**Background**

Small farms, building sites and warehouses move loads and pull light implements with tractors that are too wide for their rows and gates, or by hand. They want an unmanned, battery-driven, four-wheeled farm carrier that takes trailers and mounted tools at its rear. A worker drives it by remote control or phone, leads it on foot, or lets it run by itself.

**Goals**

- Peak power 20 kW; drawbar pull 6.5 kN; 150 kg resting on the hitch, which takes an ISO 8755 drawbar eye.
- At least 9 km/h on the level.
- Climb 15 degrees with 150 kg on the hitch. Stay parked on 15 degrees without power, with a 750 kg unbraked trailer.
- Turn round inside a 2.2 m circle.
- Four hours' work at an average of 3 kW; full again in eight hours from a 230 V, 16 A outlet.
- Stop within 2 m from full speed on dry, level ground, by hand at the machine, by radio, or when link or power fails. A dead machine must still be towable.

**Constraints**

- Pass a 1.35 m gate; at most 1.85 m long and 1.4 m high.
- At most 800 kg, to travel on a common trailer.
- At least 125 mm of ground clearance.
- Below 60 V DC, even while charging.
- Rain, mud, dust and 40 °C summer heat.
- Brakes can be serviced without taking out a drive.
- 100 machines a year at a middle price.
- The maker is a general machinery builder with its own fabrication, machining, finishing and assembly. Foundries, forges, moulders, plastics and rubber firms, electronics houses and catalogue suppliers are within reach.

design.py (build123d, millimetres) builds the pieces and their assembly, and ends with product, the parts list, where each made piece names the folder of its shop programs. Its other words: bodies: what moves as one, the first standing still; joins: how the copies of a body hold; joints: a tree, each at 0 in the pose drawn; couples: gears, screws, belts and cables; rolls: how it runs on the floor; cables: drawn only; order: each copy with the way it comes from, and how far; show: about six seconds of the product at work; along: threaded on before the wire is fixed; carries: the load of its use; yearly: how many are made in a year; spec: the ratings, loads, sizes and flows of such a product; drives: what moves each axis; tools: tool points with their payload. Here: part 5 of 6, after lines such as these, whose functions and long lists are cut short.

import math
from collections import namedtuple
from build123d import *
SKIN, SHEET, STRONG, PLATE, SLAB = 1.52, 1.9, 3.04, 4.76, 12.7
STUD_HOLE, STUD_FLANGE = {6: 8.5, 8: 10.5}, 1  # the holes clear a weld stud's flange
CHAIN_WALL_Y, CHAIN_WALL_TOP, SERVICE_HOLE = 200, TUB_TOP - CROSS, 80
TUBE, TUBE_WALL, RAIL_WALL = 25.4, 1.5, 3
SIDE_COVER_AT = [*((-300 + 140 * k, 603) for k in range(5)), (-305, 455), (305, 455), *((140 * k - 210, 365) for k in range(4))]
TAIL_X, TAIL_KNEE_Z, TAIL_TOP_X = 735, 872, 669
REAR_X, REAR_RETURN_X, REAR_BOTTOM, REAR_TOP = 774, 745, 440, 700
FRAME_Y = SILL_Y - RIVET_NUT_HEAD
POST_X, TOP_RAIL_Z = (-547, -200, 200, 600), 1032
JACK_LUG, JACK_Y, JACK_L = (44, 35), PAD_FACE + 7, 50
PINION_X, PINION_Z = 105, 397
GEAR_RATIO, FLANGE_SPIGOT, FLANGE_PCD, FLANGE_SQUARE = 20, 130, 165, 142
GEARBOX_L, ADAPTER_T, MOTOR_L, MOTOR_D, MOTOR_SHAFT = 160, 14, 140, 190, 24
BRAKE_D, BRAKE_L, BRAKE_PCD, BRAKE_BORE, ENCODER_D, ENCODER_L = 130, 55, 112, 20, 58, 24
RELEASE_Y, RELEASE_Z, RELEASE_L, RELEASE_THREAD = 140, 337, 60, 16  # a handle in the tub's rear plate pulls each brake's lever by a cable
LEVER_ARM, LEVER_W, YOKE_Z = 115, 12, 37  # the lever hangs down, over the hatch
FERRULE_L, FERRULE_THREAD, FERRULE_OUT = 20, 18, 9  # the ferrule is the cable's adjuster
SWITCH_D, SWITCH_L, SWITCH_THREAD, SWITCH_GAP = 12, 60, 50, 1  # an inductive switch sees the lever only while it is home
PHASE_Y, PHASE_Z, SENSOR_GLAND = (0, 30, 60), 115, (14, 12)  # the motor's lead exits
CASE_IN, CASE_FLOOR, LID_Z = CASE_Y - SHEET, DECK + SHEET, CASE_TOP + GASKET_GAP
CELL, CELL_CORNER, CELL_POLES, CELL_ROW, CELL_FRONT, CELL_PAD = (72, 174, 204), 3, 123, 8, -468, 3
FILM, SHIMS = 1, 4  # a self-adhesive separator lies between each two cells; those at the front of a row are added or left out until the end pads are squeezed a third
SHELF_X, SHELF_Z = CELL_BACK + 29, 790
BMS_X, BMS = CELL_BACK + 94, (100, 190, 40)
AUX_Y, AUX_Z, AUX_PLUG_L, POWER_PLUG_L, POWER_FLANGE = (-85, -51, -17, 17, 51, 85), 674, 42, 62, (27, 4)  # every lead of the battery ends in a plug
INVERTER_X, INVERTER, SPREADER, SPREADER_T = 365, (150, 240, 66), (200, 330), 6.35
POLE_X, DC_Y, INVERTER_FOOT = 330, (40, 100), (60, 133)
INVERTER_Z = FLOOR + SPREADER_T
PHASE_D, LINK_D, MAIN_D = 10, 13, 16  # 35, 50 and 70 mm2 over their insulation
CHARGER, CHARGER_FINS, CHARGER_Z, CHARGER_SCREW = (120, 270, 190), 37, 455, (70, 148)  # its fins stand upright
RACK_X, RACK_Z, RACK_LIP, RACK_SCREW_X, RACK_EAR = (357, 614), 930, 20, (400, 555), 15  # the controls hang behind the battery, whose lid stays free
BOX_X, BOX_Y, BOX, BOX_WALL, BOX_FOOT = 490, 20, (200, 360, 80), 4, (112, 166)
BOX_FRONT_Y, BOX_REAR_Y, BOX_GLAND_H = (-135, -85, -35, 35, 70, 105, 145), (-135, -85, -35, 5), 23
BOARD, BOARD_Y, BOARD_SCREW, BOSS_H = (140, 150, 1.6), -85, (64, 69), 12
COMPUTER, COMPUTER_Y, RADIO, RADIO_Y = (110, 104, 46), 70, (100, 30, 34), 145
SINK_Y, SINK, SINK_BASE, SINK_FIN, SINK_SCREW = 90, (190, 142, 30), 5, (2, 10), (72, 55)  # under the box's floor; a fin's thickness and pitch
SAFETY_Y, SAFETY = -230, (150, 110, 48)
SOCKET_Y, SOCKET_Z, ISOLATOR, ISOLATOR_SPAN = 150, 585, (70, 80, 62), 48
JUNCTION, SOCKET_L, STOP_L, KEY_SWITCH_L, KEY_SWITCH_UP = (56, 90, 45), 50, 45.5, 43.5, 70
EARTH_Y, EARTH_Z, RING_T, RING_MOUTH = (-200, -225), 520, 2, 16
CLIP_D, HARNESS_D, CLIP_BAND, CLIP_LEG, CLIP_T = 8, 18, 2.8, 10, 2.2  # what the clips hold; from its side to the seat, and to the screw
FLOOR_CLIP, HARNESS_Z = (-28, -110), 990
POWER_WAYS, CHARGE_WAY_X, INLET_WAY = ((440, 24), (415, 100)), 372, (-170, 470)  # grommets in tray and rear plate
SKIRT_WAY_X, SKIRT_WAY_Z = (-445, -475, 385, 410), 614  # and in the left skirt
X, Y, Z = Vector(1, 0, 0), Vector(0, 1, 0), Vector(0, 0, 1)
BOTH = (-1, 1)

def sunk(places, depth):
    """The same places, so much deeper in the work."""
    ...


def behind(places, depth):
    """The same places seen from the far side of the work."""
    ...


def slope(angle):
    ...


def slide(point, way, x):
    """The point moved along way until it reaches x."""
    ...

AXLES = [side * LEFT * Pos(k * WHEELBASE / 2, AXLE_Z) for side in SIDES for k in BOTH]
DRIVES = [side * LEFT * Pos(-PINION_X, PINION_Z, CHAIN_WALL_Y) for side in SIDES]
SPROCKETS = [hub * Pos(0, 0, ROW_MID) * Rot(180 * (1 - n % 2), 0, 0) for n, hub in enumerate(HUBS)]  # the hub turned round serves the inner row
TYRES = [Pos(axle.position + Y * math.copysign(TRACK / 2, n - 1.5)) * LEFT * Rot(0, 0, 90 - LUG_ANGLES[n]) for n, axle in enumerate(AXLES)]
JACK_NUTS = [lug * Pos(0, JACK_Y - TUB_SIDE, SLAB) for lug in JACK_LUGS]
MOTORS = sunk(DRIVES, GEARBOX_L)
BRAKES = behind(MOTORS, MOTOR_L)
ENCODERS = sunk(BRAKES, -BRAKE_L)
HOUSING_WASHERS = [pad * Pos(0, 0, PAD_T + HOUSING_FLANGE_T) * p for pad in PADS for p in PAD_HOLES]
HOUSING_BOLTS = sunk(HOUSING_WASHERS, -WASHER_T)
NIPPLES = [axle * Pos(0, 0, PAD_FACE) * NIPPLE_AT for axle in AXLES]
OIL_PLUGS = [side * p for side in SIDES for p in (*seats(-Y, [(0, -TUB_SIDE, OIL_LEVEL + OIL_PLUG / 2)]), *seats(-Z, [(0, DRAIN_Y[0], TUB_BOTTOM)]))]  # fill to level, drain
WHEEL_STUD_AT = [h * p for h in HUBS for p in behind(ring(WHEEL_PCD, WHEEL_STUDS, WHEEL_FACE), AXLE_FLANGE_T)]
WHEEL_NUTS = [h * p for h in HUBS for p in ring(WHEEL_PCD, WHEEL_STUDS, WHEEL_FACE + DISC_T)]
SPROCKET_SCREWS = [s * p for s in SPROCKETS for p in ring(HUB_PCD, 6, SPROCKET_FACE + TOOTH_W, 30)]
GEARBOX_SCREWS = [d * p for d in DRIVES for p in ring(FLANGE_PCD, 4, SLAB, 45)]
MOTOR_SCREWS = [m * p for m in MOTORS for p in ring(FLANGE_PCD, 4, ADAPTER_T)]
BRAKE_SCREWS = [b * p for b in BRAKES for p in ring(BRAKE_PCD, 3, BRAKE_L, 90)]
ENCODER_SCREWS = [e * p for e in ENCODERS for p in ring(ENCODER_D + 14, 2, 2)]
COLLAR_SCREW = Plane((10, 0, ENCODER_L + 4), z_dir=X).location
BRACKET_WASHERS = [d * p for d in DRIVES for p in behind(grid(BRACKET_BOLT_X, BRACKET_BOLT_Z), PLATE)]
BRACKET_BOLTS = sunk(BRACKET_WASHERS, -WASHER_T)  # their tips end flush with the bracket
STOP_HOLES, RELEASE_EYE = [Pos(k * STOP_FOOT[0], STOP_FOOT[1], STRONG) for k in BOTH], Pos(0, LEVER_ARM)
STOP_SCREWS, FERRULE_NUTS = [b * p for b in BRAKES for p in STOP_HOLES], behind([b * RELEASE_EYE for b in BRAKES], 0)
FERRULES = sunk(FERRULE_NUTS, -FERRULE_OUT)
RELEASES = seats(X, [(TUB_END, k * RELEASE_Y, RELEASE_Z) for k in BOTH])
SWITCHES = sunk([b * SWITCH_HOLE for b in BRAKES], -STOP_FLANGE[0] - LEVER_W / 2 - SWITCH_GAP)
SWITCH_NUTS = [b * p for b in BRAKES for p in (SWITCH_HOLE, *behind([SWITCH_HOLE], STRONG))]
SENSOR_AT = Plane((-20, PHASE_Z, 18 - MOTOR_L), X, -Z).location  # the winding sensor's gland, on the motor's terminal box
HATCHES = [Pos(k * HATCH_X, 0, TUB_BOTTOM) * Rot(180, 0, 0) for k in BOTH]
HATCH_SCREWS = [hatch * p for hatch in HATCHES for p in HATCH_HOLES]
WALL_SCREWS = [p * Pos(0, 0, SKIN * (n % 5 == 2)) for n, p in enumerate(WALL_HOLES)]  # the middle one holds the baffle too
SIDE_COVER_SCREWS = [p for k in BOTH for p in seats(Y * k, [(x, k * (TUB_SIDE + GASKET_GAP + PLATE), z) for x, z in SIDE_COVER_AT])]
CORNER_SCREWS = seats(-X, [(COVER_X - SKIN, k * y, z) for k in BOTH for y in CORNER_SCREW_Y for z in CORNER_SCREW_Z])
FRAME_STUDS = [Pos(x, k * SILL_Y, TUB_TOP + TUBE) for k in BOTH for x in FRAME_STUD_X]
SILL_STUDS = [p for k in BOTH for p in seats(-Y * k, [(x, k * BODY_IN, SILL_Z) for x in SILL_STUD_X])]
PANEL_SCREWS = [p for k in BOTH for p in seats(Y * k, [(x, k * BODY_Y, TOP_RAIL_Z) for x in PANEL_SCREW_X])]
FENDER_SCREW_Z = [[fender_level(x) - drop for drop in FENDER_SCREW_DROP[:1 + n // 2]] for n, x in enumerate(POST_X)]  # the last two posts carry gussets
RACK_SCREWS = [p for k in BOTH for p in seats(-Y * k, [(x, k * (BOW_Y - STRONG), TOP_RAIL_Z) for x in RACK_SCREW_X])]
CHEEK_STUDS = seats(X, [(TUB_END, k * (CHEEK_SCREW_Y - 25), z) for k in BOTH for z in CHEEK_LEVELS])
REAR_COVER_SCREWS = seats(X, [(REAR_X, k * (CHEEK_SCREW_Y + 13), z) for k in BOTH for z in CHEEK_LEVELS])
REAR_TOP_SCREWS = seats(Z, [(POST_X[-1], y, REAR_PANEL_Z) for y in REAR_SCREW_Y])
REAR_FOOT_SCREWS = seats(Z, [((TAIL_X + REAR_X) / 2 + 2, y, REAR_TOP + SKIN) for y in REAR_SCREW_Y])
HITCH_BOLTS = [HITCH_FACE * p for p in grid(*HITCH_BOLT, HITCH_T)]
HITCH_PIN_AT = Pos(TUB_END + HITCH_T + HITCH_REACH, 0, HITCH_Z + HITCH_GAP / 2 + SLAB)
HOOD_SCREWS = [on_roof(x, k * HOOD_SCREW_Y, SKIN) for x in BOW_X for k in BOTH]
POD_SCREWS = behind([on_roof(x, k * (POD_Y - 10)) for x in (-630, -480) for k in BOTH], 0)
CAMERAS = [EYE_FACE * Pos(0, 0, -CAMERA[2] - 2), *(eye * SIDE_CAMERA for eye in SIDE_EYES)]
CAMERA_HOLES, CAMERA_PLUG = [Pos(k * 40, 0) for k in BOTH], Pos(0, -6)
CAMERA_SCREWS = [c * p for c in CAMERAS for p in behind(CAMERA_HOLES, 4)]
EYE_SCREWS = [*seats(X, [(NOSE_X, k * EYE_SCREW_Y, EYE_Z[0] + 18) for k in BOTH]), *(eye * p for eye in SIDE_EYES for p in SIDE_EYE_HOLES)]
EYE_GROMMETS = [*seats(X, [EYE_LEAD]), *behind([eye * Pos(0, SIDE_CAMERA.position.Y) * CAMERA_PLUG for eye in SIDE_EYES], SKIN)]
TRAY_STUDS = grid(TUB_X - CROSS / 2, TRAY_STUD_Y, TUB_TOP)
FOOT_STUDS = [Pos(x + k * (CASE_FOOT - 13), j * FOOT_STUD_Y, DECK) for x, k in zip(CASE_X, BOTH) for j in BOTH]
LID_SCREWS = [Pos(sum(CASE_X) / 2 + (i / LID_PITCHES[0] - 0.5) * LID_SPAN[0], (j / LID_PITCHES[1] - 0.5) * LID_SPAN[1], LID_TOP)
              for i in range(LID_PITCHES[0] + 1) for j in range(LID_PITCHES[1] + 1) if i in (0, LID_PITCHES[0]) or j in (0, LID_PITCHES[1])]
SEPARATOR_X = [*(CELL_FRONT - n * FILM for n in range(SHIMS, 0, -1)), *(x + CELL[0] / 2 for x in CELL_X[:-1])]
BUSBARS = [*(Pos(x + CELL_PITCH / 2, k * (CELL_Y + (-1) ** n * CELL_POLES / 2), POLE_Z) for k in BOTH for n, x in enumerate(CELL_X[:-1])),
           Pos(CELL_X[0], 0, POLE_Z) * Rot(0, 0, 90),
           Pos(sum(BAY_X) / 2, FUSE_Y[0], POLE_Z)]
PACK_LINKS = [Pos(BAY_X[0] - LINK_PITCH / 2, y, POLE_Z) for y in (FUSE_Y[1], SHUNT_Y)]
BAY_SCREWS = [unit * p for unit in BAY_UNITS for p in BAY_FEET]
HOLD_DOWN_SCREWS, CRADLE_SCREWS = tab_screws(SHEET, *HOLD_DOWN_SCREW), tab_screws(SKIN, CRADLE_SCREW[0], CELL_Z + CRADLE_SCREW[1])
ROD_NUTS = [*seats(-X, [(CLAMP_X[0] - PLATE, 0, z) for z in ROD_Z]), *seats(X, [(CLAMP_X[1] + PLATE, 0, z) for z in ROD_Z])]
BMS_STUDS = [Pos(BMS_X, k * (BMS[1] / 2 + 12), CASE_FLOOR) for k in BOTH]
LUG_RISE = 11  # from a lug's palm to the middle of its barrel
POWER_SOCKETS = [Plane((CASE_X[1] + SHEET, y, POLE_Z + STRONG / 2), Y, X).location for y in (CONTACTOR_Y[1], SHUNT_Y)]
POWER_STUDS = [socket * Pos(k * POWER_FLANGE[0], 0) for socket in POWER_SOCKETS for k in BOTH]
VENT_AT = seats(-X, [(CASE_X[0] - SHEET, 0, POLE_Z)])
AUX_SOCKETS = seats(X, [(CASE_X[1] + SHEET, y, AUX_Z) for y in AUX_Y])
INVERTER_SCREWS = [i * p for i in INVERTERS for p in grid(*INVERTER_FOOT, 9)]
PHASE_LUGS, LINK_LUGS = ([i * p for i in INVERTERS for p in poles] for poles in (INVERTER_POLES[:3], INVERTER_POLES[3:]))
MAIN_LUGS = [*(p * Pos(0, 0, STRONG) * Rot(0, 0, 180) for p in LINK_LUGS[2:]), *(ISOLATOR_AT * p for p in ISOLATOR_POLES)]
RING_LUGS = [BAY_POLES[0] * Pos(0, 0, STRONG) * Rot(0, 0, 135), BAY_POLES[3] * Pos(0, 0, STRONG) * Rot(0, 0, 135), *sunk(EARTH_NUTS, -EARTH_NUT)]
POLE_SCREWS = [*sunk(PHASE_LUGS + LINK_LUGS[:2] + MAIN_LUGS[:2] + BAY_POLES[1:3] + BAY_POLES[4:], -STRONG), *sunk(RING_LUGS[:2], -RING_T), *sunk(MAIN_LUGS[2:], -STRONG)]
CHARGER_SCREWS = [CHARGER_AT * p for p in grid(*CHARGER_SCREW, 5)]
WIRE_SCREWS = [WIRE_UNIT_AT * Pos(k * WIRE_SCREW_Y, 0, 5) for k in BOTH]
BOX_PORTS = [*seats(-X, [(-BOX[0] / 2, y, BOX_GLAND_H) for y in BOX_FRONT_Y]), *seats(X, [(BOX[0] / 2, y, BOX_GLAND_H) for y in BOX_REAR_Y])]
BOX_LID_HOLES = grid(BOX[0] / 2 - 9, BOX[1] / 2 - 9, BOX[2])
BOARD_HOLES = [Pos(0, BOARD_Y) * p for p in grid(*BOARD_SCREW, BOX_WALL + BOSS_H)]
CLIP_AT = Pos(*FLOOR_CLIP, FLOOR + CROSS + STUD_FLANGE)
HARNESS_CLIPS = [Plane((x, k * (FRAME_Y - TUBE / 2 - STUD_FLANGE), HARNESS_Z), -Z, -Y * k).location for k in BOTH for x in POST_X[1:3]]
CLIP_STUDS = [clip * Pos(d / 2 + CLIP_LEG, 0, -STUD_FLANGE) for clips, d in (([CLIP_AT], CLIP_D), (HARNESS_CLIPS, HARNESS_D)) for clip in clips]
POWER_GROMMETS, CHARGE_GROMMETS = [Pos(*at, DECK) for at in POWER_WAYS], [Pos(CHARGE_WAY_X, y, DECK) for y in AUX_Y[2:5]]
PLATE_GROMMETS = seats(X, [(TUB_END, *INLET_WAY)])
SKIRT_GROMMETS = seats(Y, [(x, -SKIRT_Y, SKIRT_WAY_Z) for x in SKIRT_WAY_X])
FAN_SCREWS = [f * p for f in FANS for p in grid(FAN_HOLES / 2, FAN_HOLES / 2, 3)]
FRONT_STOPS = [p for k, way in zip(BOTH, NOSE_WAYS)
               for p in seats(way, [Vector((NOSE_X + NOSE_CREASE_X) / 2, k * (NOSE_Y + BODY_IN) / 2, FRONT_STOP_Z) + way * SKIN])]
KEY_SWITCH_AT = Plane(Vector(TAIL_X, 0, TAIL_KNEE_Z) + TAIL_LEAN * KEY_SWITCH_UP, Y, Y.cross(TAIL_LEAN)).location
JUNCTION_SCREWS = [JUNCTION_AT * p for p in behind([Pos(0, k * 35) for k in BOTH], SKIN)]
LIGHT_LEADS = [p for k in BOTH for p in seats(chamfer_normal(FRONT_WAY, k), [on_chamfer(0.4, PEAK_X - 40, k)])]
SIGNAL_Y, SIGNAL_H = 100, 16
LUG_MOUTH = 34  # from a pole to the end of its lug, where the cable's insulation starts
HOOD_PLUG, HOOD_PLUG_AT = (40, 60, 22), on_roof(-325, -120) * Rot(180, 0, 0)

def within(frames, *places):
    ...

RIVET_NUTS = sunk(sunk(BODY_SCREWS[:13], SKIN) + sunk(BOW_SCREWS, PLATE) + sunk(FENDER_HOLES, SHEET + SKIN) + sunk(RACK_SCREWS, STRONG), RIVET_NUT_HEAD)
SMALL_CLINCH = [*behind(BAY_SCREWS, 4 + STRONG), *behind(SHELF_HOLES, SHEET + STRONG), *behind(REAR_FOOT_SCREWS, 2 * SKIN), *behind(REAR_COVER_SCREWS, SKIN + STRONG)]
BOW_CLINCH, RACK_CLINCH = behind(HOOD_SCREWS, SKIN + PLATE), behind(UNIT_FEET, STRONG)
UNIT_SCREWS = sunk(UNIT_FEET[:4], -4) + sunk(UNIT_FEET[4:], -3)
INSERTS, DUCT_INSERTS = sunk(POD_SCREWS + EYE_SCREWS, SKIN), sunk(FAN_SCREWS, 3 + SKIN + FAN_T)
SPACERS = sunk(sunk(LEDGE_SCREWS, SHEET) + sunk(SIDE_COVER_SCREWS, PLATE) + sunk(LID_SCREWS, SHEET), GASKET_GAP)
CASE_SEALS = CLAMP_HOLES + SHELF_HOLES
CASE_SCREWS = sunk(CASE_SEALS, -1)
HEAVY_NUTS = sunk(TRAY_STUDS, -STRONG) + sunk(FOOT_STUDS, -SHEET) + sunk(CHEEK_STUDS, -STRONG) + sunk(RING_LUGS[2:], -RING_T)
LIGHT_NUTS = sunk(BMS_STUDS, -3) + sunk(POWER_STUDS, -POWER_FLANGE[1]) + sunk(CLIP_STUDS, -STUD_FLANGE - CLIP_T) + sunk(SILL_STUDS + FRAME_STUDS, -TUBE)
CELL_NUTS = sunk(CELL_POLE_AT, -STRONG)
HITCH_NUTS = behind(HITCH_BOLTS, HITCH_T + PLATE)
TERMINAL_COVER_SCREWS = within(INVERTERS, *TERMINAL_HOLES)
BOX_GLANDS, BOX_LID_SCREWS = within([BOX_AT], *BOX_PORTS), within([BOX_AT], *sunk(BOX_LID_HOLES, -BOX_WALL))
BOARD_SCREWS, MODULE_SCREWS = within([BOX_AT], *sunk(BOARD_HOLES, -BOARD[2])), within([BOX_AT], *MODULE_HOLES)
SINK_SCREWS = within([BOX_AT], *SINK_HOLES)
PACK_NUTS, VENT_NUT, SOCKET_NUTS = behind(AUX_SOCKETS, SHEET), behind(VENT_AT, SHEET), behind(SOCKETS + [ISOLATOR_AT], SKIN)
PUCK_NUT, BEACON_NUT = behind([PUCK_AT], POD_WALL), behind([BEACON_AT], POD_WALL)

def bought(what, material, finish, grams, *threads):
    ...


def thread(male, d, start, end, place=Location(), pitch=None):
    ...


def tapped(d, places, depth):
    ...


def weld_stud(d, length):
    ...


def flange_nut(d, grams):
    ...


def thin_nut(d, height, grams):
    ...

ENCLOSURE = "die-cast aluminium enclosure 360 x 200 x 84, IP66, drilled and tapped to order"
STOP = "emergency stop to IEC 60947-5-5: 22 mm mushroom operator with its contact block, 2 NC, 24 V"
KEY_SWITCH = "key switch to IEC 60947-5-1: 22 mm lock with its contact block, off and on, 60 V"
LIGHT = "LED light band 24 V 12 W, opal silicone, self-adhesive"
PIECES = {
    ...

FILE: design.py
    "Converter": bought("DC-DC converter 48 V to 24 V 480 W, IP67", "aluminium", "aluminium", 1100),
    "Safety controller": bought("safety controller 24 V 5 W, category 3 PL d: two pulsed stop channels, three interlock inputs, contactor feedback, "
                                "868 MHz receiver for radio stop and remote control, CAN, IP66", "aluminium", "yellow paint", 800),
    "Draw-wire sensor": bought("draw-wire sensor 5 V, 3 m, with length and angle outputs of 0.5 to 4.5 V", "aluminium", "black plastic", 750),
    "Control box": bought(ENCLOSURE, "aluminium A380", "#b9bcc0 paint", 1750, *tapped(4, BOX_LID_HOLES, 13), *tapped(3, BOARD_HOLES, 9), *tapped(16, BOX_PORTS, BOX_WALL)),
    "Control box lid": bought("lid with moulded seal for the enclosure 360 x 200", "aluminium A380", "#b9bcc0 paint", 770),
    "Heat sink": bought("extruded heat sink {} x {} x {}, 0.4 K/W at 2 m/s, drilled to order".format(*SINK), "aluminium", "black anodised aluminium", 750),
    "Navigation computer": bought("fanless vision computer 24 V 25 W, cooled through its base, three camera ports, two isolated CAN ports", "aluminium", "black paint", 750),
    "Radio unit": bought("RTK satellite receiver with inertial sensor and LTE modem, 5 V 4 W", "aluminium", "#3a5f8a paint", 140),
    "Camera": bought("stereo camera 12 V 2 W, IP66, powered through its lead", "aluminium", "#303030 paint", 170, *tapped(4, behind(CAMERA_HOLES, 0), 7)),
    "Antenna": bought("combined GNSS, LTE and 868 MHz antenna, M16 through mount", "ASA", "#262626 plastic", 90, thread(True, 16, 0, -16)),
    "Beacon": bought("LED beacon with sounder, red, 24 V 6 W, M20 through mount", "PC", "#8e1c1c plastic", 150, thread(True, 20, 0, -22)),
    "Light band left": bought(LIGHT, "silicone", "white plastic", 110),
    "Light band right": bought(LIGHT, "silicone", "white plastic", 110),
    "Hood plug": bought("sealed keyed plug, 6 ways, with three outlets, self-adhesive base", "PA6", "black plastic", 45),
    "Junction box": bought("junction box with terminals, 12 ways, IP65", "PC", "#b9bcc0 plastic", 160, *tapped(5, behind([Pos(0, k * 35) for k in BOTH], 0), 11)),
    "Fan": bought("axial fan 140 x 140 x 38, 24 V 24 W, 150 m3/h at 150 Pa, IP68", "PBT-GF30", "black plastic", 450),
    "Fan filter": bought("fan guard 140 mm with filter mat", "ABS", "black plastic", 45),
    "Stop button": bought(STOP, "PA6", "red plastic", 28, thread(True, 22, 0, -14)),
    "Stop contacts": bought(STOP, "PA6", "grey plastic", 32, thread(False, 22, 0, 14)),
    "Key switch": bought(KEY_SWITCH, "PA6 and zinc", "chrome", 36, thread(True, 22, -2, -16)),
    "Key switch contacts": bought(KEY_SWITCH, "PA6", "grey plastic", 22, thread(False, 22, 0, 15)),
    "Charging inlet": bought("panel inlet 230 V 16 A with earth, cap and a switch that the plug opens, 2 NC 24 V, M40, IP67", "PA6", "#2456a8 plastic", 90, thread(True, 40, 0, -16)),
    "Implement socket": bought("implement socket 7 ways, contacts 10 A, for 24 V, ground and CAN, with cap, M40", "PA6", "black plastic", 90, thread(True, 40, 0, -16)),
    # Every screw without a lock nut, serrated flange or tab washer goes in with medium thread locker, which has no piece here
    **{name: {"bought": size} for size, names in {
        f"ISO4017 M12x{JACK_L}": ("Jack screw",), "ISO4032 M12": ("Jack nut",), "ISO7089 M12": ("Housing washer", "Bracket washer"), "ISO4762 M6x12": ("Cable stop screw", "Unit screw"),
        "ISO4762 M5x50": ("Terminal cover screw",), "ISO7380 M5x6": ("Hold-down screw", "Cradle screw"),
        "ISO7089 M10": ("Earth washer",), "ISO4032 M8": ("Earth nut",), "ISO4032 M6": ("Ferrule nut",), "ISO4035 M12x1": ("Switch nut",),
        "ISO4017 M12x35": ("Hitch bolt",), "ISO4017 M12x30": ("Housing bolt",), "ISO4017 M12x25": ("Pinion screw",), "ISO4017 M12x20": ("Bracket bolt",),
        "ISO4017 M8x16": ("Pole screw",), "ISO4017 M6x10": ("Hatch screw",), "ISO4017 M5x12": ("Chain cover screw",), "ISO4026 M4x4": ("Collar screw",),
        "ISO4762 M10x30": ("Sprocket screw", "Motor screw"), "ISO10642 M10x25": ("Gearbox screw",), "ISO4762 M6x65": ("Brake screw",),
        "ISO4762 M5x20": ("Inverter screw",), "ISO4762 M5x10": ("Bay screw", "Charger screw", "Wire unit screw"), "ISO4762 M4x16": ("Sink screw",), "ISO4762 M4x12": ("Box lid screw",),
        "ISO4762 M4x10": ("Camera screw",), "ISO4762 M4x8": ("Encoder screw", "Module screw"), "ISO4762 M3x8": ("Board screw",),
        "ISO7380 M6x25": ("Fender screw",), "ISO7380 M6x20": ("Panel screw",), "ISO7380 M6x12": ("Hood screw",), "ISO7380 M5x14": ("Side cover screw",),
        "ISO7380 M5x12": ("Junction screw", "Lid screw"), "ISO7380 M5x10": ("Insert screw",), "ISO7380 M5x8": ("Case screw", "Corner screw", "Rear screw"), "ISO4762 M4x50": ("Fan screw",),
        "ROD M8x630": ("Tie rod",), "ISO7040 M12": ("Hitch nut",), "CLINCH M5": ("Clinch nut M5",), "CLINCH M6": ("Clinch nut M6",), "INSERT M5x10": ("Insert",),
        "INSERT M4x8": ("Duct insert",),
    }.items() for name in names},
    "Stud M8": weld_stud(8, 16), "Stud M6": weld_stud(6, 12), "Sill stud": weld_stud(6, 40), "Earth stud": weld_stud(8, 25),
    "Flange nut M8": flange_nut(8, 7.5), "Flange nut M6": flange_nut(6, 3.8), "Cell nut": flange_nut(6, 3.8),
    "Thin nut M16": thin_nut(16, 5, 1.5), "Thin nut M20": thin_nut(20, 6, 2), "Thin nut M25": thin_nut(25, 5, 3), "Thin nut M40": thin_nut(40, 7, 8),
    "Rivet nut M6": bought("blind rivet nut M6, flat head, sheet 0.5-3, steel", "steel", "zinc steel", 4.3, thread(False, 6, -7.5, -14)),
}


# ---------------------------------------------------------------- bodies and joins

def named(name, first, last=None):
    return [f"{name}-{n}" for n in range(first, (last or first) + 1)]


def share(n, **counts):
    """The copies that belong to the n-th of several like units; an underscore in a name stands for a space."""
    return [copy for name, count in counts.items() for copy in named(name.replace("_", " "), n * count + 1, (n + 1) * count)]


def joined(how, copies, *others):
    """Each of copies with its partner; the partners take equal shares."""
    return [[copy, others[k * len(others) // len(copies)], how] for k, copy in enumerate(copies)]


WHEEL_NAMES, SIDE_NAMES = ("left front wheel", "left rear wheel", "right rear wheel", "right front wheel"), ("left", "right")
POST_NAMES = ("Front post", "Second post", "Third post", "Rear post")
BODIES = {"chassis": ["Tub-1"]}
for n, name in enumerate(WHEEL_NAMES):
    BODIES[name] = share(n, Stub_axle=1, Hub_cap=1, Wheel_stud=5, Wheel_nut=5, Rim=1, Tyre=1, Bearing_inner_ring=2, Bearing_spacer=1, Bearing_shim=1,
                         Sprocket_hub=1, Axle_sprocket=1, Sprocket_screw=6, Tab_washer=1, Lock_nut=1)
for n, side in enumerate(SIDE_NAMES):
    BODIES[f"{side} pinion"] = share(n, Gearbox_output=1, Pinion=1, End_washer=1, Pinion_screw=1)
    BODIES[f"{side} rotor"] = share(n, Motor_rotor=1, Gearbox_input=1, Brake_disc=1, Encoder_hub=1, Collar_screw=1)

JOINS = [
    # MIG welds of the tub, the hitch, the frame, the battery case and the fenders' gussets
    *joined("weld", ["Front plate-1", "Rear plate-1", "Floor member-1",
                     *share(0, Chain_wall=2, Inner_bulkhead=4, End_bulkhead=4, Ledge=2, Cross_member=2, Side_rail=2, Axle_pad=4, Jack_lug=4)], "Tub-1"),
    *joined("weld", named("Jack lug", 1, 4), *named("Axle pad", 1, 4)),
    *(join for name in ("Inner bulkhead", "End bulkhead") for join in joined("weld", named(name, 1, 4), *named("Chain wall", 1, 2))),
    *joined("weld", named("Chain wall", 1, 2), "Front plate-1"), *joined("weld", named("Chain wall", 1, 2), "Rear plate-1"),
    *joined("weld", share(0, Brake_recess=2), *named("Chain wall", 1, 2)),
    *(join for name in ("Chain wall", "Brake recess") for join in joined("weld", named("Recess end", 1, 4), *named(name, 1, 2))),
    *(["Floor member-2", other, "weld"] for other in ("Rear plate-1", *named("Chain wall", 1, 2))),
    *joined("weld", named("Hitch jaw", 1, 2), "Hitch base-1"),
    *([f"{name}-{k}", f"{rail}-{k}", "weld"] for name in POST_NAMES for rail in ("Sill tube", "Top rail") for k in (1, 2)),
    *([f"{name}-1", f"Top rail-{k}", "weld"] for name in ("Front bar", "Rear bar") for k in (1, 2)),
    *joined("weld", ["Case front-1", "Case back-1", "Case rim-1"], "Battery case-1"), *joined("weld", ["Case front-1", "Case back-1"], "Case rim-1"),
    *(join for side in SIDE_NAMES for join in joined("weld", named(f"Fender gusset {side}", 1, 2), f"Fender rear {side}-1")),
    # TIG seams of the bodywork, ground flush
    *joined("weld", ["Upper nose-1", "Nose floor-1"], "Lower nose-1"), *joined("weld", named("Front side panel", 1, 2), "Upper nose-1"),
    ["Wire plate-1", "Front cover-1", "weld"], ["Hood front-1", "Hood rear-1", "weld"], ["Hood tail-1", "Hood rear-1", "weld"],
    *([f"Hood side {side}-1", f"Hood {end}-1", "weld"] for side in SIDE_NAMES for end in ("front", "rear")),
    *([f"Fender front {side}-1", f"Fender rear {side}-1", "weld"] for side in SIDE_NAMES),
    # capacitor-discharge studs
    *joined("weld", named("Stud M8", 1, 4), *named("Cross member", 1, 2)), *joined("weld", named("Stud M8", 5, 8), "Battery tray-1"),
    *joined("weld", named("Stud M8", 9, 12), "Rear plate-1"), *joined("weld", named("Earth stud", 1, 2), "Rear plate-1", "Rear cover-1"),
    *joined("weld", named("Sill stud", 1, 12), *share(0, Sill_panel=2, Side_rail=2)),
    *joined("weld", named("Stud M6", 1, 2), "Battery case-1"), *joined("weld", named("Stud M6", 3, 6), "Case back-1"),
    ["Stud M6-7", "Floor member-1", "weld"], *joined("weld", named("Stud M6", 8, 11), *(f"{name}-{k}" for k in (1, 2) for name in POST_NAMES[1:3])),
    *joined("crimp", named("Rivet nut M6", 1, 10), *named("Top rail", 1, 2)), *joined("crimp", named("Rivet nut M6", 11, 13), "Rear bar-1"),
    *joined("crimp", named("Rivet nut M6", 14, 21), *named("Top rail", 1, 2)), *joined("crimp", named("Rivet nut M6", 34, 37), *named("Top rail", 1, 2)),
    *joined("crimp", named("Rivet nut M6", 22, 33), *(f"{name}-{k}" for k in (1, 2) for name, levels in zip(POST_NAMES, FENDER_SCREW_Z) for _ in levels)),
    *joined("press", named("Clinch nut M5", 1, 8), "Power shelf-1"), *joined("press", named("Clinch nut M5", 9, 11), "Rear cover-1"),
    *joined("press", named("Clinch nut M5", 12, 15), *named("Tail cheek", 1, 2)), *joined("press", named("Clinch nut M6", 1, 4), "Front bow-1", "Rear bow-1"),
    *joined("press", named("Clinch nut M6", 5, 12), "Control rack-1"),
    # The knurled inserts are melted in with a hot tip
    *joined("press", named("Insert", 1, 4), "Roof pod-1"), *joined("press", named("Insert", 5, 10), "Front camera housing-1", *named("Side camera housing", 1, 2)),
    *joined("press", named("Duct insert", 1, 8), *named("Air duct", 1, 2)),
    *joined("press", named("Bearing outer ring", 1, 8), *named("Axle housing", 1, 4)), *joined("press", named("Axle seal", 1, 4), *named("Axle housing", 1, 4)),
    *(join for name, count in (("Bearing inner ring", 8), ("Wheel stud", 20), ("Hub cap", 4)) for join in joined("press", named(name, 1, count), *named("Stub axle", 1, 4))),
    ["Hitch handle-1", "Hitch pin-1", "press"],
    *joined("snap", named("Service plug", 1, 4), *named("Chain wall", 1, 2)), ["Hitch pin-1", "Hitch jaw-1", "rests"],
    ["Hitch clip-1", "Hitch pin-1", "clamp"],  # it springs over the pin, and both come out by hand
    *joined("snap", named("Grommet", 1, 3), "Upper nose-1", *named("Front side panel", 1, 2)), *joined("snap", named("Grommet", 4, 7), "Left skirt-1"),
    *joined("snap", share(0, Power_grommet=2, Charge_grommet=3), "Battery tray-1"), ["Plate grommet-1", "Rear plate-1", "snap"],
    *(join for pad, plate in (("Chain gasket", "Chain cover"), ("Side gasket", "Side cover"), ("End pad", "Clamp plate"), ("Hold-down pad", "Hold-down bar"), ("Cell pad", "Cell cradle"))
      for join in joined("glue", named(pad, 1, 2), *named(plate, 1, 2))),
    *([f"Separator-{2 * n + k + 1}", f"Separator-{2 * n + k + 3}" if n < SHIMS - 1 else f"Cell-{n - SHIMS + 2 + k * CELL_ROW}", "glue"] for n in range(len(SEPARATOR_X)) for k in (0, 1)),
    *joined("glue", ["Lid gasket-1", "Lid liner-1"], "Battery lid-1"), *joined("glue", named("Cradle liner", 1, 4), *named("Cell cradle", 1, 2)),
    *joined("glue", named("Side pad", 1, 2), *(f"Cell-{k * CELL_ROW + CELL_ROW // 2}" for k in (0, 1))),
    ["Hood plug-1", "Hood rear-1", "glue"], *([f"Light band {side}-1", f"Hood side {side}-1", "glue"] for side in SIDE_NAMES),
]

JOINTS, COUPLES = [], []
for n, name in enumerate(WHEEL_NAMES):
    JOINTS.append({"name": name, "type": "hinge", "on": "chassis", "moves": name, "at": list(TYRES[n].position), "axis": [0, -1, 0]})
for n, side in enumerate(SIDE_NAMES):
    JOINTS += [{"name": f"{side} {part}", "type": "hinge", "on": "chassis", "moves": f"{side} {part}", "at": list(at[n].position), "axis": [0, -1, 0]}
               for part, at in (("pinion", DRIVES), ("rotor", MOTORS))]
    pinion, chains = f"Pinion-{n + 1}", {WHEEL_NAMES[2 * n + k]: (f"Axle sprocket-{2 * n + k + 1}", f"{size} chain-{n + 1}") for k, size in enumerate(("Short", "Long"))}
    (front, front_chain), (rear, rear_chain) = chains[f"{side} front wheel"], chains[f"{side} rear wheel"]
    COUPLES += [{"follows": f"{side} pinion", "drive": f"{side} front wheel", "between": [pinion, front], "belt": front_chain},
                {"follows": f"{side} rear wheel", "drive": f"{side} pinion", "between": [rear, pinion], "belt": rear_chain},
                {"follows": f"{side} rotor", "drive": f"{side} pinion", "ratio": GEAR_RATIO, "between": share(n, Gearbox_input=1, Gearbox_output=1), "unit": True}]


# ---------------------------------------------------------------- order of assembly

def put(copies, way=Z, travel=300):
    return {"put": [copies] if isinstance(copies, str) else copies, "from": list(way), "travel": travel}


def steer(copies, *moves):
    return {"put": [copies] if isinstance(copies, str) else copies, "path": [list(move) for move in moves]}


def fit(name, places, first=1, travel=40, way=1):
    """Steps for fasteners, each along its own axis; those that come from one way go in together."""
    lots = {}
    for n, place in enumerate(places, first):
        lots.setdefault(tuple(round(way * v, 5) + 0.0 for v in place.z_axis.direction), []).append(f"{name}-{n}")
    return [put(copies, direction, travel) for direction, copies in lots.items()]


def fit_share(name, places, n, of, travel=40):
    count = len(places) // of
    return fit(name, places[n * count:(n + 1) * count], n * count + 1, travel)


def group(name, *steps):
    return {"group": name, "steps": list(steps)}

def axle_steps(n):
    """Each cartridge is built, shimmed and greased on the bench, where the press bears on one bearing ring at a time and the wheel flange backs it."""
    out, k, jack = AXLES[n].z_axis.direction, n + 1, JACK_NUTS[n].z_axis.direction
    cups, cones = (named(f"Bearing {part} ring", 2 * n + 1, 2 * n + 2) for part in ("outer", "inner"))
    return [
        group(f"axle {k}", put(f"Stub axle-{k}"), *fit_share("Wheel stud", WHEEL_STUD_AT, n, 4), put(f"Hub cap-{k}", out, 20),
              *(put(copy, -out, 220) for copy in (cones[0], f"Bearing spacer-{k}", f"Bearing shim-{k}"))),
        group(f"cartridge {k}", put(f"Axle housing-{k}"), put(cups[0], out, 60), put(cups[1], -out, 30), put(f"Axle seal-{k}", out, 20), *fit_share("Grease nipple", NIPPLES, n, 4),
              put(f"@axle {k}", out, 240), put(cones[1], -out, 130)),
        group(f"sprocket {k}", put(f"Sprocket hub-{k}"), put(f"Axle sprocket-{k}", SPROCKETS[n].z_axis.direction, 40), *fit_share("Sprocket screw", SPROCKET_SCREWS, n, 4)),
        group(f"jack {k}", put(f"Jack screw-{k}"), put(f"Jack nut-{k}", -jack, 40)),
        put(f"Housing O-ring-{k}", out, 20), steer(f"@sprocket {k}", out * -14, Z * 480), put(f"@cartridge {k}", out, 140),
        *fit_share("Housing washer", HOUSING_WASHERS, n, 4), *fit_share("Housing bolt", HOUSING_BOLTS, n, 4), put(f"@jack {k}", jack, 25),
        put(f"Tab washer-{k}", -out, 50), put(f"Lock nut-{k}", -out, 50), put(f"Service plug-{k}", -out, 20)]


def drive_steps(n):
    out, k = DRIVES[n].z_axis.direction, n + 1
    brake = share(n, Brake_flange=1, Brake_magnet=1, Brake_armature=1, Brake_disc=1, Brake_cover_ring=1, Brake_lever=1)
    along, back, spacers = SWITCHES[n].z_axis.direction, FERRULES[n].z_axis.direction, len(SIDE_COVER_AT)
    return [
        group(f"cable stop {k}", put(f"Cable stop-{k}"), put(f"Release switch-{k}", along, 50), *fit_share("Switch nut", SWITCH_NUTS, n, 2, 45)),
        group(f"drive {k}", put(share(n, Gearbox_housing=1, Gearbox_output=1, Gearbox_input=1)), put(share(n, Motor_stator=1, Motor_rotor=1), -out, 60),
              *fit_share("Motor screw", MOTOR_SCREWS, n, 2), put(f"@cable stop {k}", -out, 100), *fit_share("Cable stop screw", STOP_SCREWS, n, 2),
              put(brake, -out, 90), *fit_share("Brake screw", BRAKE_SCREWS, n, 2, 80), put(share(n, Encoder_body=1, Encoder_hub=1), -out, 50),
              *fit_share("Encoder screw", ENCODER_SCREWS, n, 2), *fit_share("Collar screw", within(ENCODERS, COLLAR_SCREW), n, 2), put(f"Drive bracket-{k}", out, 100),
              *fit_share("Gearbox screw", GEARBOX_SCREWS, n, 2), put(f"Pinion-{k}", out, 80), put(f"End washer-{k}", out, 30), put(f"Pinion screw-{k}", out, 40)),
        put(f"@drive {k}", Z, 420), *fit_share("Bracket washer", BRACKET_WASHERS, n, 2, 10), *fit_share("Bracket bolt", BRACKET_BOLTS, n, 2, 25),
        *fit_share("Release handle", RELEASES, n, 2, 70),  # its cable leads the way, and is then made fast and set at the brake
        group(f"ferrule {k}", put(f"Release ferrule-{k}"), put(f"Ferrule nut-{k}", -back, 20)), put(f"@ferrule {k}", back, 25),
        *({"put": [f"{size} chain-{k}"], "in_place": "threaded"} for size in ("Short", "Long")),
        group(f"chain cover {k}", put(f"Chain cover-{k}"), put(f"Chain gasket-{k}", -Z, 50), put(named("Gasket spacer", 5 * n + 1, 5 * n + 5), -Z, 50),
              put(f"Breather-{k}", Z, 20), put(f"Thin nut M16-{len(PACK_NUTS) + 1 + k}", -Z, 40)),
        steer(f"@chain cover {k}", Z * 40, out * -20, Z * 80), put(named("Chain cover screw", 5 * n + 11, 5 * n + 15), Z, 40),
        group(f"side cover {k}", put(f"Side cover-{k}"), put(f"Side gasket-{k}", -out, 20), put(named("Gasket spacer", spacers * n + 11, spacers * k + 10), -out, 20)),
        put(f"@side cover {k}", out, 30)]


def row_steps():
    """Both rows at once, from the front: the shims, and then cells and separators in turn."""
    films = [put(share(n, Separator=2), X, 100) for n in range(len(SEPARATOR_X))]
    cells = [put([f"Cell-{n + 1}", f"Cell-{n + 1 + CELL_ROW}"], X, 100) for n in range(CELL_ROW)]
    return [*films[:SHIMS], cells[0], *(step for pair in zip(films[SHIMS:], cells[1:]) for step in pair)]


def eye_steps(n, housing):
    out = CAMERAS[n].z_axis.direction
    return [group(f"eye {n + 1}", put(housing), *fit("Insert", INSERTS[4 + 2 * n:6 + 2 * n], 5 + 2 * n), put(f"Camera-{n + 1}", out, 50),
                  *fit_share("Camera screw", CAMERA_SCREWS, n, 3)),
            put(f"Grommet-{n + 1}", EYE_GROMMETS[n].z_axis.direction, 15), put(f"@eye {n + 1}", -EYE_SCREWS[2 * n].z_axis.direction, 60),
            *fit("Insert screw", EYE_SCREWS[2 * n:2 * n + 2], 5 + 2 * n)]


def earth_steps(k, way):
    return [put(copy, way, 30) for copy in (f"Earth stud-{k}", f"Earth washer-{k}", f"Earth nut-{k}", f"Ring lug-{k + 2}", f"Flange nut M8-{k + 12}")]


OUTWARD = (-Y, Y)
ORDER = [
    *(group(f"chain wall {n + 1}", put(f"Chain wall-{n + 1}"), put(f"Brake recess-{n + 1}", out, 30), put(share(n, Recess_end=2), out, 70)) for n, out in enumerate(OUTWARD)),
    put("Tub-1"), put(share(0, Inner_bulkhead=4, End_bulkhead=4), Z, 500), *(put(f"@chain wall {k}", Z, 500) for k in (1, 2)), put(named("Floor member", 1, 2), Z, 500),
    put(named("Ledge", 1, 2), Z, 80), put("Front plate-1", -X, 50), put("Rear plate-1", X, 50),
    put(named("Cross member", 1, 2), Z, 80), put(named("Side rail", 1, 2), Z, 50), *fit("Axle pad", AXLES), *fit("Jack lug", AXLES),
    *fit("Stud M8", TRAY_STUDS), *fit("Stud M8", CHEEK_STUDS, 9), *fit("Sill stud", FRAME_STUDS, 7), put("Stud M6-7", Z, 40),
    put("Cable clip-1", Z, 40), put("Flange nut M6-7", Z, 40), *earth_steps(1, X),
    *fit("Oil plug", OIL_PLUGS), *fit("Plate grommet", PLATE_GROMMETS),
    *(step for n in range(4) for step in axle_steps(n)), *(step for n in range(2) for step in drive_steps(n)), *fit("Side cover screw", SIDE_COVER_SCREWS),
    group("left skirt", put("Left skirt-1"), *fit("Grommet", SKIRT_GROMMETS, 4)), put("@left skirt", Z, 100), put("Right skirt-1", Z, 100), put("Air baffle-1", Z, 450),
    *fit("Chain cover screw", WALL_SCREWS, travel=20),
    group("hitch", put("Hitch base-1"), put(named("Hitch jaw", 1, 2), X, 50)), put("@hitch", X, 50), *fit("Hitch bolt", HITCH_BOLTS), *fit("Hitch nut", HITCH_NUTS, travel=80),
    group("hitch pin", put("Hitch pin-1"), put("Hitch handle-1", Y, 80)), put("@hitch pin", Z, 120), put("Hitch clip-1", Y, 70),
    steer("Charger-1", X * -60, Z * 300), *fit("Charger screw", CHARGER_SCREWS, travel=130), steer("Draw-wire sensor-1", X * 80, Z * 220), *fit("Wire unit screw", WIRE_SCREWS, travel=110),
    put(named("Heat spreader", 1, 2), Z, 500), put(named("Inverter", 1, 2), Z, 500), *fit("Inverter screw", INVERTER_SCREWS),
    *fit("Phase lug", PHASE_LUGS), *fit("Link lug", LINK_LUGS), *fit("Cable lug", MAIN_LUGS[:2]), *fit("Pole screw", POLE_SCREWS[:10]),
    put(["Left terminal cover-1", "Right terminal cover-1"], Z, 60), *fit("Terminal cover screw", TERMINAL_COVER_SCREWS, travel=60),

    group("tray", put("Battery tray-1"), *fit("Stud M8", FOOT_STUDS, 5), *fit("Power grommet", POWER_GROMMETS), *fit("Charge grommet", CHARGE_GROMMETS)),
    put("@tray", Z, 60), *fit("Flange nut M8", HEAVY_NUTS[:4]),
    group("rear clamp", put("Clamp plate-2"), put("End pad-2", -X, 20)),
    *(group(f"hold-down {k}", put(f"Hold-down bar-{k}"), put(f"Hold-down pad-{k}", -Z, 40)) for k in (1, 2)),
    *(group(f"cradle {n + 1}", put(f"Cell cradle-{n + 1}"), put(share(n, Cradle_liner=2), Z, 40), put(f"Cell pad-{n + 1}", Z, 40)) for n in range(2)),
    group("stack", put("Clamp plate-1"), put("End pad-1", X, 20), *row_steps(), put(named("Rod sleeve", 1, 2), X, 600), put("@rear clamp", X, 100),
          put(named("Tie rod", 1, 2), X, 640), *fit("Flange nut M8", ROD_NUTS, 15), *(put(f"@hold-down {k}", Z, 50) for k in (1, 2)), *fit("Hold-down screw", HOLD_DOWN_SCREWS),
          *(put(f"@cradle {k}", -Z, 50) for k in (1, 2)), *fit("Cradle screw", CRADLE_SCREWS), *(put(f"Side pad-{n + 1}", out, 20) for n, out in enumerate(OUTWARD))),
    group("shelf", put("Power shelf-1"), *fit("Clinch nut M5", SMALL_CLINCH[:8]), put(["Main fuse-1", "Current shunt-1", "Contactor-1"]), *fit("Bay screw", BAY_SCREWS)),
    group("lid", put("Battery lid-1"), put("Lid gasket-1", -Z, 20), put("Lid liner-1", -Z, 20), put(named("Gasket spacer", len(SPACERS) - len(LID_SCREWS) + 1, len(SPACERS)), -Z, 20)),
    group("battery", put("Battery case-1"), put("Case front-1", -X, 50), put("Case back-1", X, 50), put("Case rim-1", Z, 50), *fit("Stud M6", BMS_STUDS), *fit("Stud M6", POWER_STUDS, 3),
          put("@stack"), *fit("Pack socket", AUX_SOCKETS), *fit("Thin nut M16", PACK_NUTS, travel=15),
          put("Battery manager-1"), *fit("Flange nut M6", LIGHT_NUTS[:2]), steer("@shelf", X * -2, Z * 170), *fit("Bonded seal", CASE_SEALS), *fit("Case screw", CASE_SCREWS),
          *fit("Case vent", VENT_AT), *fit("Thin nut M25", VENT_NUT, travel=8), *fit("Power socket", POWER_SOCKETS, travel=70), *fit("Flange nut M6", LIGHT_NUTS[2:6], 3),
          *fit("Busbar", BUSBARS), *fit("Pack link", PACK_LINKS), *fit("Ring lug", RING_LUGS[:2]), *fit("Cell nut", CELL_NUTS), *fit("Pole screw", POLE_SCREWS[10:16], 11),
          put("@lid", Z, 60), *fit("Lid screw", LID_SCREWS)),
    put("@battery", Z, 100), *fit("Flange nut M8", HEAVY_NUTS[4:8], 5), *fit("Power plug", POWER_SOCKETS, travel=25), *fit("Pack plug", AUX_SOCKETS, travel=20),

    group("frame", put(named("Sill tube", 1, 2)), put([copy for name in POST_NAMES for copy in named(name, 1, 2)]), put(named("Top rail", 1, 2)),
          put(["Front bar-1", "Rear bar-1"]), *fit("Rivet nut M6", RIVET_NUTS), *fit("Stud M6", CLIP_STUDS[1:], 8)),
    put("@frame", Z, 400), *(steer(named("Flange nut M6", 18 + 3 * n, 20 + 3 * n), Z * 25, out * 50) for n, out in enumerate(OUTWARD)),
    group("control box", put("Control box-1"), *fit("Signal gland", BOX_GLANDS), put("Cold plate-1", Z, 100), put("Heat sink-1", -Z, 20), *fit("Sink screw", SINK_SCREWS),
          put(["Vehicle board-1", "Navigation computer-1", "Radio unit-1"], Z, 100), *fit("Board screw", BOARD_SCREWS), *fit("Module screw", MODULE_SCREWS),
          put("Control box lid-1", Z, 20), *fit("Box lid screw", BOX_LID_SCREWS)),
    group("controls", put("Control rack-1"), *fit("Clinch nut M6", RACK_CLINCH, 5), put("@control box", Z, 60), put(["Converter-1", "Safety controller-1"], Z, 40), *fit("Unit screw", UNIT_SCREWS)),
    steer("@controls", X * -35, Z * 200), *fit("Panel screw", RACK_SCREWS, 22), *fit("Harness clip", HARNESS_CLIPS, travel=20), *fit("Flange nut M6", LIGHT_NUTS[7:11], 8, 20),
    *(step for n, end in enumerate(("Front", "Rear")) for step in (
        group(f"bow {n + 1}", put(f"{end} bow-1"), *fit_share("Clinch nut M6", BOW_CLINCH, n, 2)), put(f"@bow {n + 1}", Z, 150))),
    *(steer(named("Panel screw", 14 + 4 * n, 17 + 4 * n), out * -40, X * 60, Z * 160) for n, out in enumerate(OUTWARD)),
    group("front cover", put("Front cover-1"), put("Wire plate-1", -X, 20)), put("@front cover", -X, 100), put(named("Corner cover", 1, 2), -X, 40), *fit("Corner screw", CORNER_SCREWS),
    *(step for k in (1, 2) for step in (
        group(f"cheek {k}", put(f"Tail cheek-{k}"), put(named("Clinch nut M5", 2 * k + 10, 2 * k + 11), -X, 20)), put(f"@cheek {k}", X, 50))),
    *fit("Flange nut M8", HEAVY_NUTS[8:12], 9),
    group("rear cover", put("Rear cover-1"), *fit("Clinch nut M5", SMALL_CLINCH[8:11], 9), *earth_steps(2, -X),
          put(["Charging inlet-1", "Implement socket-1"], X, 70), put("Isolator-1", -X, 180),
          *fit("Thin nut M40", SOCKET_NUTS, travel=70), *fit("Cable lug", MAIN_LUGS[2:], 3), *fit("Pole screw", POLE_SCREWS[16:], 17)),
    put("@rear cover", X, 180), *fit("Rear screw", REAR_COVER_SCREWS),
    *(step for n, out in enumerate(OUTWARD) for step in (
        group(f"sill {n + 1}", put(f"Sill panel-{n + 1}"), *fit_share("Sill stud", SILL_STUDS, n, 2)), put(f"@sill {n + 1}", out, 50))),
    *fit("Flange nut M6", LIGHT_NUTS[11:17], 12, 20),
    *(group(f"duct {n + 1}", put(f"Air duct-{n + 1}"), *fit_share("Duct insert", DUCT_INSERTS, n, 2)) for n in range(2)),
    group("rear panel", put("Rear panel-1"), put(named("Fan", 1, 2), -X, 50), put("@duct 1", -X, 50), put("@duct 2", -X, 50), put(named("Fan filter", 1, 2), X, 20),
          *fit("Fan screw", FAN_SCREWS, travel=60),
          put(named("Stop button", 1, 2), X, 30), put(named("Stop contacts", 1, 2), -X, 30), *fit("Key switch", [KEY_SWITCH_AT]), *fit("Key switch contacts", [KEY_SWITCH_AT], way=-1),
          put("Junction box-1", -X, 50), *fit("Junction screw", JUNCTION_SCREWS)),
    steer("@rear panel", Z * 70, X * 380), *fit("Rear screw", REAR_FOOT_SCREWS, 5),
    group("cowl", put("Lower nose-1"), put("Nose floor-1", -Z, 30), put("Upper nose-1", Z, 50), *fit("Stop button", FRONT_STOPS, 3), *fit("Stop contacts", FRONT_STOPS, 3, way=-1), *(put(f"Front side panel-{n + 1}", out, 30) for n, out in enumerate(OUTWARD)),
          *eye_steps(0, "Front camera housing-1")),
    put("@cowl", -X, 560), *(put(f"Rear side panel-{n + 1}", out, 30) for n, out in enumerate(OUTWARD)), *fit("Panel screw", PANEL_SCREWS + REAR_TOP_SCREWS),
    *eye_steps(1, "Side camera housing-1"), *eye_steps(2, "Side camera housing-2"),
    *(step for side, out in zip(SIDE_NAMES, OUTWARD) for step in (
        group(f"{side} fender", put(f"Fender rear {side}-1"), put(f"Fender front {side}-1", -X, 50), put(named(f"Fender gusset {side}", 1, 2), -Z, 100)),
        steer(f"@{side} fender", out * 5, Z * 60, out * 100))),
    *(steer(share(n, Fender_screw=6), out * 35, Z * -200) for n, out in enumerate(OUTWARD)),
    group("pod", put("Roof pod-1"), *fit("Insert", INSERTS[:4]), put(["Antenna-1", "Beacon-1"], Z, 40), *fit("Thin nut M16", PUCK_NUT, len(PACK_NUTS) + 1), *fit("Thin nut M20", BEACON_NUT)),
    group("hood", put("Hood rear-1"), *(put(f"Hood side {side}-1", out, 60) for side, out in zip(SIDE_NAMES, OUTWARD)), put("Hood tail-1", X, 50), put("Hood front-1", slope(135), 120),
          put(["Light band left-1", "Light band right-1"], Z, 30), put("Hood plug-1", -Z, 50), put("@pod", Z, 60), *fit("Insert screw", POD_SCREWS)),
    put("@hood", Z, 250), *fit("Hood screw", HOOD_SCREWS), *fit("Belly hatch", HATCHES, travel=20), *fit("Hatch screw", HATCH_SCREWS, travel=20),
    *(put(share(n, Rim=1, Tyre=1), AXLES[n].z_axis.direction, 260) for n in range(4)), *fit("Wheel nut", WHEEL_NUTS, travel=100),
]


# ---------------------------------------------------------------- cables

def cable(d, finish, *corners, bend=3.5):
    """Straight runs between the corners, with bends of so many diameters' radius."""
    points = [Vector(p) for p in corners]
    ways = [(b - a).normalized() for a, b in zip(points, points[1:])]
    stops = [(points[0], ways[0])]
    for corner, before, after in zip(points[1:], ways, ways[1:]):
        back = bend * d * math.tan(math.radians(before.get_angle(after) / 2))
        stops += [(corner - before * back, before), (corner + after * back, after)]
    stops.append((points[-1], ways[-1]))
    return {"d": d, "finish": finish, "through": [["chassis", [round(v, 2) for v in p], [round(v, 4) for v in way]] for p, way in stops]}


ORANGE, LEAD, ROPE = "orange rubber", "black rubber", "stainless steel"
LUG_Z, SIGNAL_Z = INVERTER_Z + INVERTER[2] + 14 + LUG_RISE, INVERTER_Z + INVERTER[2] + SIGNAL_H
SOCKET_EDGE = 4  # from the board's edge to its sockets
POWER_ENDS, AUX_ENDS = ([p.position for p in sunk(sockets, -length)] for sockets, length in ((POWER_SOCKETS, POWER_PLUG_L), (AUX_SOCKETS, AUX_PLUG_L)))
SAFETY_FRONT, SAFETY_BACK = (BOX_X + k * SAFETY[0] / 2 for k in BOTH)
SAFETY_SOCKET_X, UNDER_TRAY, UNDER_RACK = 40, 600, 885  # on the vehicle board; the levels at which leads run below the tray and below the control rack
PORT_Z, BOX_FRONT, BOX_BACK = RACK_Z + BOX_GLAND_H, BOX_X - BOARD[0] / 2 + SOCKET_EDGE, BOX_X + BOARD[0] / 2 - SOCKET_EDGE
FRONT_PORTS, REAR_PORTS = ([BOX_Y + y for y in ports] for ports in (BOX_FRONT_Y, BOX_REAR_Y))
FRONT_LANE, BESIDE_BATTERY = RACK_X[0] - 10, -245  # x and y: the leads keep out of the battery's way up
HARNESS_Y, HARNESS_R = FRAME_Y - TUBE / 2 - STUD_FLANGE - CLIP_BAND - HARNESS_D / 2, 5.5
BMS_FRONT, BMS_BACK, CHARGER_TOP = BMS_X - BMS[0] / 2, BMS_X + BMS[0] / 2, CHARGER_Z + CHARGER[2] / 2
JUNCTION_X, SOCKET_X = TAIL_X - SKIN - JUNCTION[2], REAR_X - SOCKET_L
FLOOR_CLIP_Z = CLIP_AT.position.Z + CLIP_BAND + CLIP_D / 2
CAMERA_PLUGS = [(camera * CAMERA_PLUG).position for camera in CAMERAS]


def side_cables(k):
    """Motor phases, winding sensor, brake and encoder of the left (k = 1) or the right (k = -1) drive."""
    def run(d, finish, *corners):
        return cable(d, finish, *((k * x, k * y, z) for x, y, z in corners))

    top, tail = PINION_Z + PHASE_Z, GEARBOX_L + MOTOR_L - CHAIN_WALL_Y
    gland = (MOTORS[0] * SENSOR_AT * Pos(0, 0, SENSOR_GLAND[1])).position
    return [*(run(PHASE_D, ORANGE, (-PINION_X - 54, y, top), (-235, y, top), (-235, y, LUG_Z), (LUG_MOUTH - POLE_X, y, LUG_Z)) for y in PHASE_Y),
            run(4, LEAD, gland, gland + Y * 20, (-365, SIGNAL_Y, top), (-365, SIGNAL_Y, SIGNAL_Z)),
            *(run(6, LEAD, (-PINION_X - d / 2, y, PINION_Z), (x, y, PINION_Z), (x, SIGNAL_Y, 320), (x, SIGNAL_Y, SIGNAL_Z))
              for d, y, x in ((BRAKE_D, tail + 48, -325), (ENCODER_D, tail + BRAKE_L + 12, -345)))]


def isolator_lead(k, x, y):
    """From x, y over the tub's rear plate, down into the isolator's left (k = -1) or right (k = 1) lug."""
    lug = Vector(REAR_X - SKIN - ISOLATOR[2] - LUG_RISE, k * ISOLATOR_SPAN / 2, SOCKET_Z + LUG_MOUTH)
    return [(x, y, REAR_TOP), (lug.X, lug.Y, REAR_TOP), lug]


def inverter_feed(y, *corners):
    return cable(MAIN_D, ORANGE, *corners, (440, y, 465), (440, y, LUG_Z + STRONG), (POLE_X + LUG_MOUTH, y, LUG_Z + STRONG))


def ring_end(n, straight):
    """Where a lead starts in a ring lug, and how far it runs straight."""
    return [(RING_LUGS[n] * Pos(x, 0, 3.45)).position for x in (RING_MOUTH, RING_MOUTH + straight)]


def pack_lead(n, y):
    """From a pole of the pack down past the shelf's edge to the battery manager."""
    start, ahead = ring_end(n, 1)
    corner = slide(start, ahead - start, SHELF_X - 11)
    return cable(4.8, ORANGE, start, corner, (corner.X, corner.Y, AUX_Z), (corner.X, y, AUX_Z), (BMS_FRONT, y, AUX_Z))


def bay_lead(d, finish, y, z, *corners):
    """From the battery manager up between the clamp plate and the shelf."""
    return cable(d, finish, (BMS_FRONT, y, CASE_FLOOR + 10), (SHELF_X - 9, y, CASE_FLOOR + 10), (SHELF_X - 9, y, z), *corners)


def to_pack(n, x):
    """Down at x, and into plug n of the battery."""
    return [(x, AUX_Y[n], AUX_Z), AUX_ENDS[n]]


def charge_lead(n, y, finish=ORANGE):
    return cable(8, finish, (540, y, CHARGER_TOP), (540, y, UNDER_TRAY), *[(430, y, UNDER_TRAY)] * (y != AUX_Y[n]), (CHARGE_WAY_X, AUX_Y[n], UNDER_TRAY), *to_pack(n, CHARGE_WAY_X))


def through_skirt(n, y=BESIDE_BATTERY):
    """From y, beside the battery, through the left skirt's grommet n into the drive bay."""
    return [(SKIRT_WAY_X[n], y, SKIRT_WAY_Z), (SKIRT_WAY_X[n], -150, SKIRT_WAY_Z)]


def release_cables(n, *corners):
    """The sheath from a brake's cable stop to its handle, and the wire from the stop on to the lever."""
    start, handle = (FERRULES[n] * Pos(0, 0, FERRULE_L)).position, (RELEASES[n] * Pos(0, 0, -RELEASE_L)).position
    return [cable(6, LEAD, start, (start.X, corners[0][1], start.Z), *corners, handle, bend=8),
            cable(2, ROPE, start, (BRAKES[n] * RELEASE_EYE * Pos(0, 0, YOKE_Z + 3)).position)]


def switch_lead(n, y, level, *corners):
    """From a release switch up to the level, out through the left skirt, and up at y to the safety controller."""
    start, corner = ((SWITCHES[n] * Pos(0, 0, SWITCH_L + k)).position for k in (0, 30))
    return cable(4, LEAD, start, corner, (corner.X, corner.Y, level), *corners, *through_skirt(n + 2, y)[::-1],
                 (FRONT_LANE, y, UNDER_RACK), (FRONT_LANE, y, PORT_Z), (SAFETY_FRONT, y, PORT_Z))


def tether(*corners):
    return cable(2, ROPE, *((HITCH_PIN_AT * Pos(corner)).position for corner in corners), bend=8)


def stop_end(n, lift, back=0):
    """Where a lead meets the contacts of front stop button n, or so far back from there."""
    return (FRONT_STOPS[n] * Pos(0, 0, -SKIN - STOP_L - back)).position + Z * lift


def light_cable(n, y):
    lead, inward = LIGHT_LEADS[n].position, -LIGHT_LEADS[n].z_axis.direction
    start = (HOOD_PLUG_AT * Pos(0, y, HOOD_PLUG[2])).position
    return cable(4, LEAD, start, (start.X, start.Y, 1095), (lead.X, lead.Y * 0.8, 1095), lead + inward * 22, lead - inward * SKIN)


def in_harness(k, place, x, spread=1):
    """One of five places in the left (k = -1) or right (k = 1) harness, counted round from its outer side and downward."""
    way = slope(-72 * place) * HARNESS_R
    return Vector(x, k * (HARNESS_Y + way.X), HARNESS_Z + way.Z * spread)


def front_lead(n, d, k, place, x, *corners, start=BOX_FRONT):
    """From the control box's front gland n out to a harness, and forward through its two clips as far as x."""
    return cable(d, LEAD, (start, FRONT_PORTS[n], PORT_Z), (FRONT_LANE, FRONT_PORTS[n], PORT_Z), in_harness(k, place, FRONT_LANE, 3.5),
                 in_harness(k, place, POST_X[2] + 30), in_harness(k, place, x), *corners)


def side_camera_lead(n, k, place):
    plug = CAMERA_PLUGS[1 + (k > 0)]
    return front_lead(n, 4, k, place, -260, (-330, k * 303, 1000), (plug.X, k * 303, plug.Z), plug, start=BOX_X - COMPUTER[0] / 2)


def rear_lead(n, d, x, *corners):
    """From the control box's rear gland n as far as x."""
    return cable(d, LEAD, (BOX_BACK, REAR_PORTS[n], PORT_Z), (x, REAR_PORTS[n], PORT_Z), *corners)


def link_half(k):
    """The CAN lead from an inverter round the gearbox's side of the hatch to the floor member."""
    x, y = FLOOR_CLIP
    corners = [(-385, SIGNAL_Y, SIGNAL_Z), (-385, SIGNAL_Y, 300), (-385, -175, 300), (-290, -175, 300), (-200, -175, FLOOR_CLIP_Z), (x, -175, FLOOR_CLIP_Z), (x, y + 50, FLOOR_CLIP_Z)]
    return [(k * x, k * y, z) for x, y, z in corners]

# 51.2 V, 390 A peak: 16 cells - main fuse - contactor - plug - isolator - 70 mm2 to the right inverter - 50 mm2 on to the left one; back by a plug and through the shunt.
# Each inverter feeds its motor by three 35 mm2 phases, its brake (24 V, 1.3 A) and its encoder (5 V), and takes CAN and the enable line from the vehicle board.
# Each reads its motor's winding sensor by a lead of its own: it derates from 130 C, and stops the machine at 150 C or if that lead is open.
# The inverters ramp the speed at 1.5 m/s2, and hold each side to 600 N m while the inertial sensor finds the nose more than 10 degrees up.
# They ease the pull as soon as it finds the nose starting to lift, and close the brakes when the encoders show the machine rolling back or outrunning its command.
# 230 V, 16 A: charging inlet - charger, with earth leads of their own to tub and rear cover. 58 V, 55 A: charger - plugs - battery manager - pack, on 10 mm2 behind fuse and shunt.
# 51.2 V, 10 A: battery manager - plug - converter. The key switch, or the charger by its CAN and wake-up lead, wakes the battery manager, which switches this rail on.
# So the fans run through every charge, with the key off too, and the battery manager sets and ends the charger's current.
# 24 V, 20 A: converter - vehicle board (fuse 15 A), which feeds the safety controller, the computer and through it cameras and radio unit, and switches beacon, light bands and fans (fuse 5 A).
# 24 V, 3 A: implement socket, behind a 4 A fuse and a high-side switch of its own that a stop opens, with ground and with the computer's second CAN bus, which no drive is on.
# 5 V, 1 A: made on the vehicle board, for its controller and the draw-wire sensor. 47 k pulls an open length or angle input to 0 V in 15 ms; outside 0.3 to 4.7 V the machine stops.
# Both CAN buses have a dual TVS array behind each of their sockets on the vehicle board.
# Each rear stop button has its own lead to the safety controller, and the two at the front share one, in series; a pulsed channel runs through each of a button's two contacts. A button, the radio stop, loss of the radio link or a fault between
# the channels drops both outputs: A feeds the contactor's coil, whose mirror contact is read back, and B the inverters' enable. Either one cuts the drives, and the brakes close.
# Three interlocks, each on two channels and its own lead, hold both outputs off in the same way: the release switch of each brake (24 V, from the safety controller) unless
# its lever is home, and the charging inlet's switch while a plug is in it, live or not. A cut lead counts as open.
# Ties bundle the loose runs, and the 17 cell taps and the thermistors are one harness with a ring on each busbar
CABLES = [
    cable(MAIN_D, ORANGE, POWER_ENDS[0], POWER_ENDS[0] + X * 45, (480, -ISOLATOR_SPAN / 2, POWER_ENDS[0].Z), (570, -ISOLATOR_SPAN / 2, POWER_ENDS[0].Z),
          *isolator_lead(-1, 570, -ISOLATOR_SPAN / 2)),
    inverter_feed(DC_Y[0], *isolator_lead(1, *POWER_WAYS[0])[::-1], (*POWER_WAYS[0], UNDER_TRAY)),
    inverter_feed(DC_Y[1], POWER_ENDS[1], slide(POWER_ENDS[1], X, POWER_WAYS[1][0]), (*POWER_WAYS[1], 720), (*POWER_WAYS[1], UNDER_TRAY)),
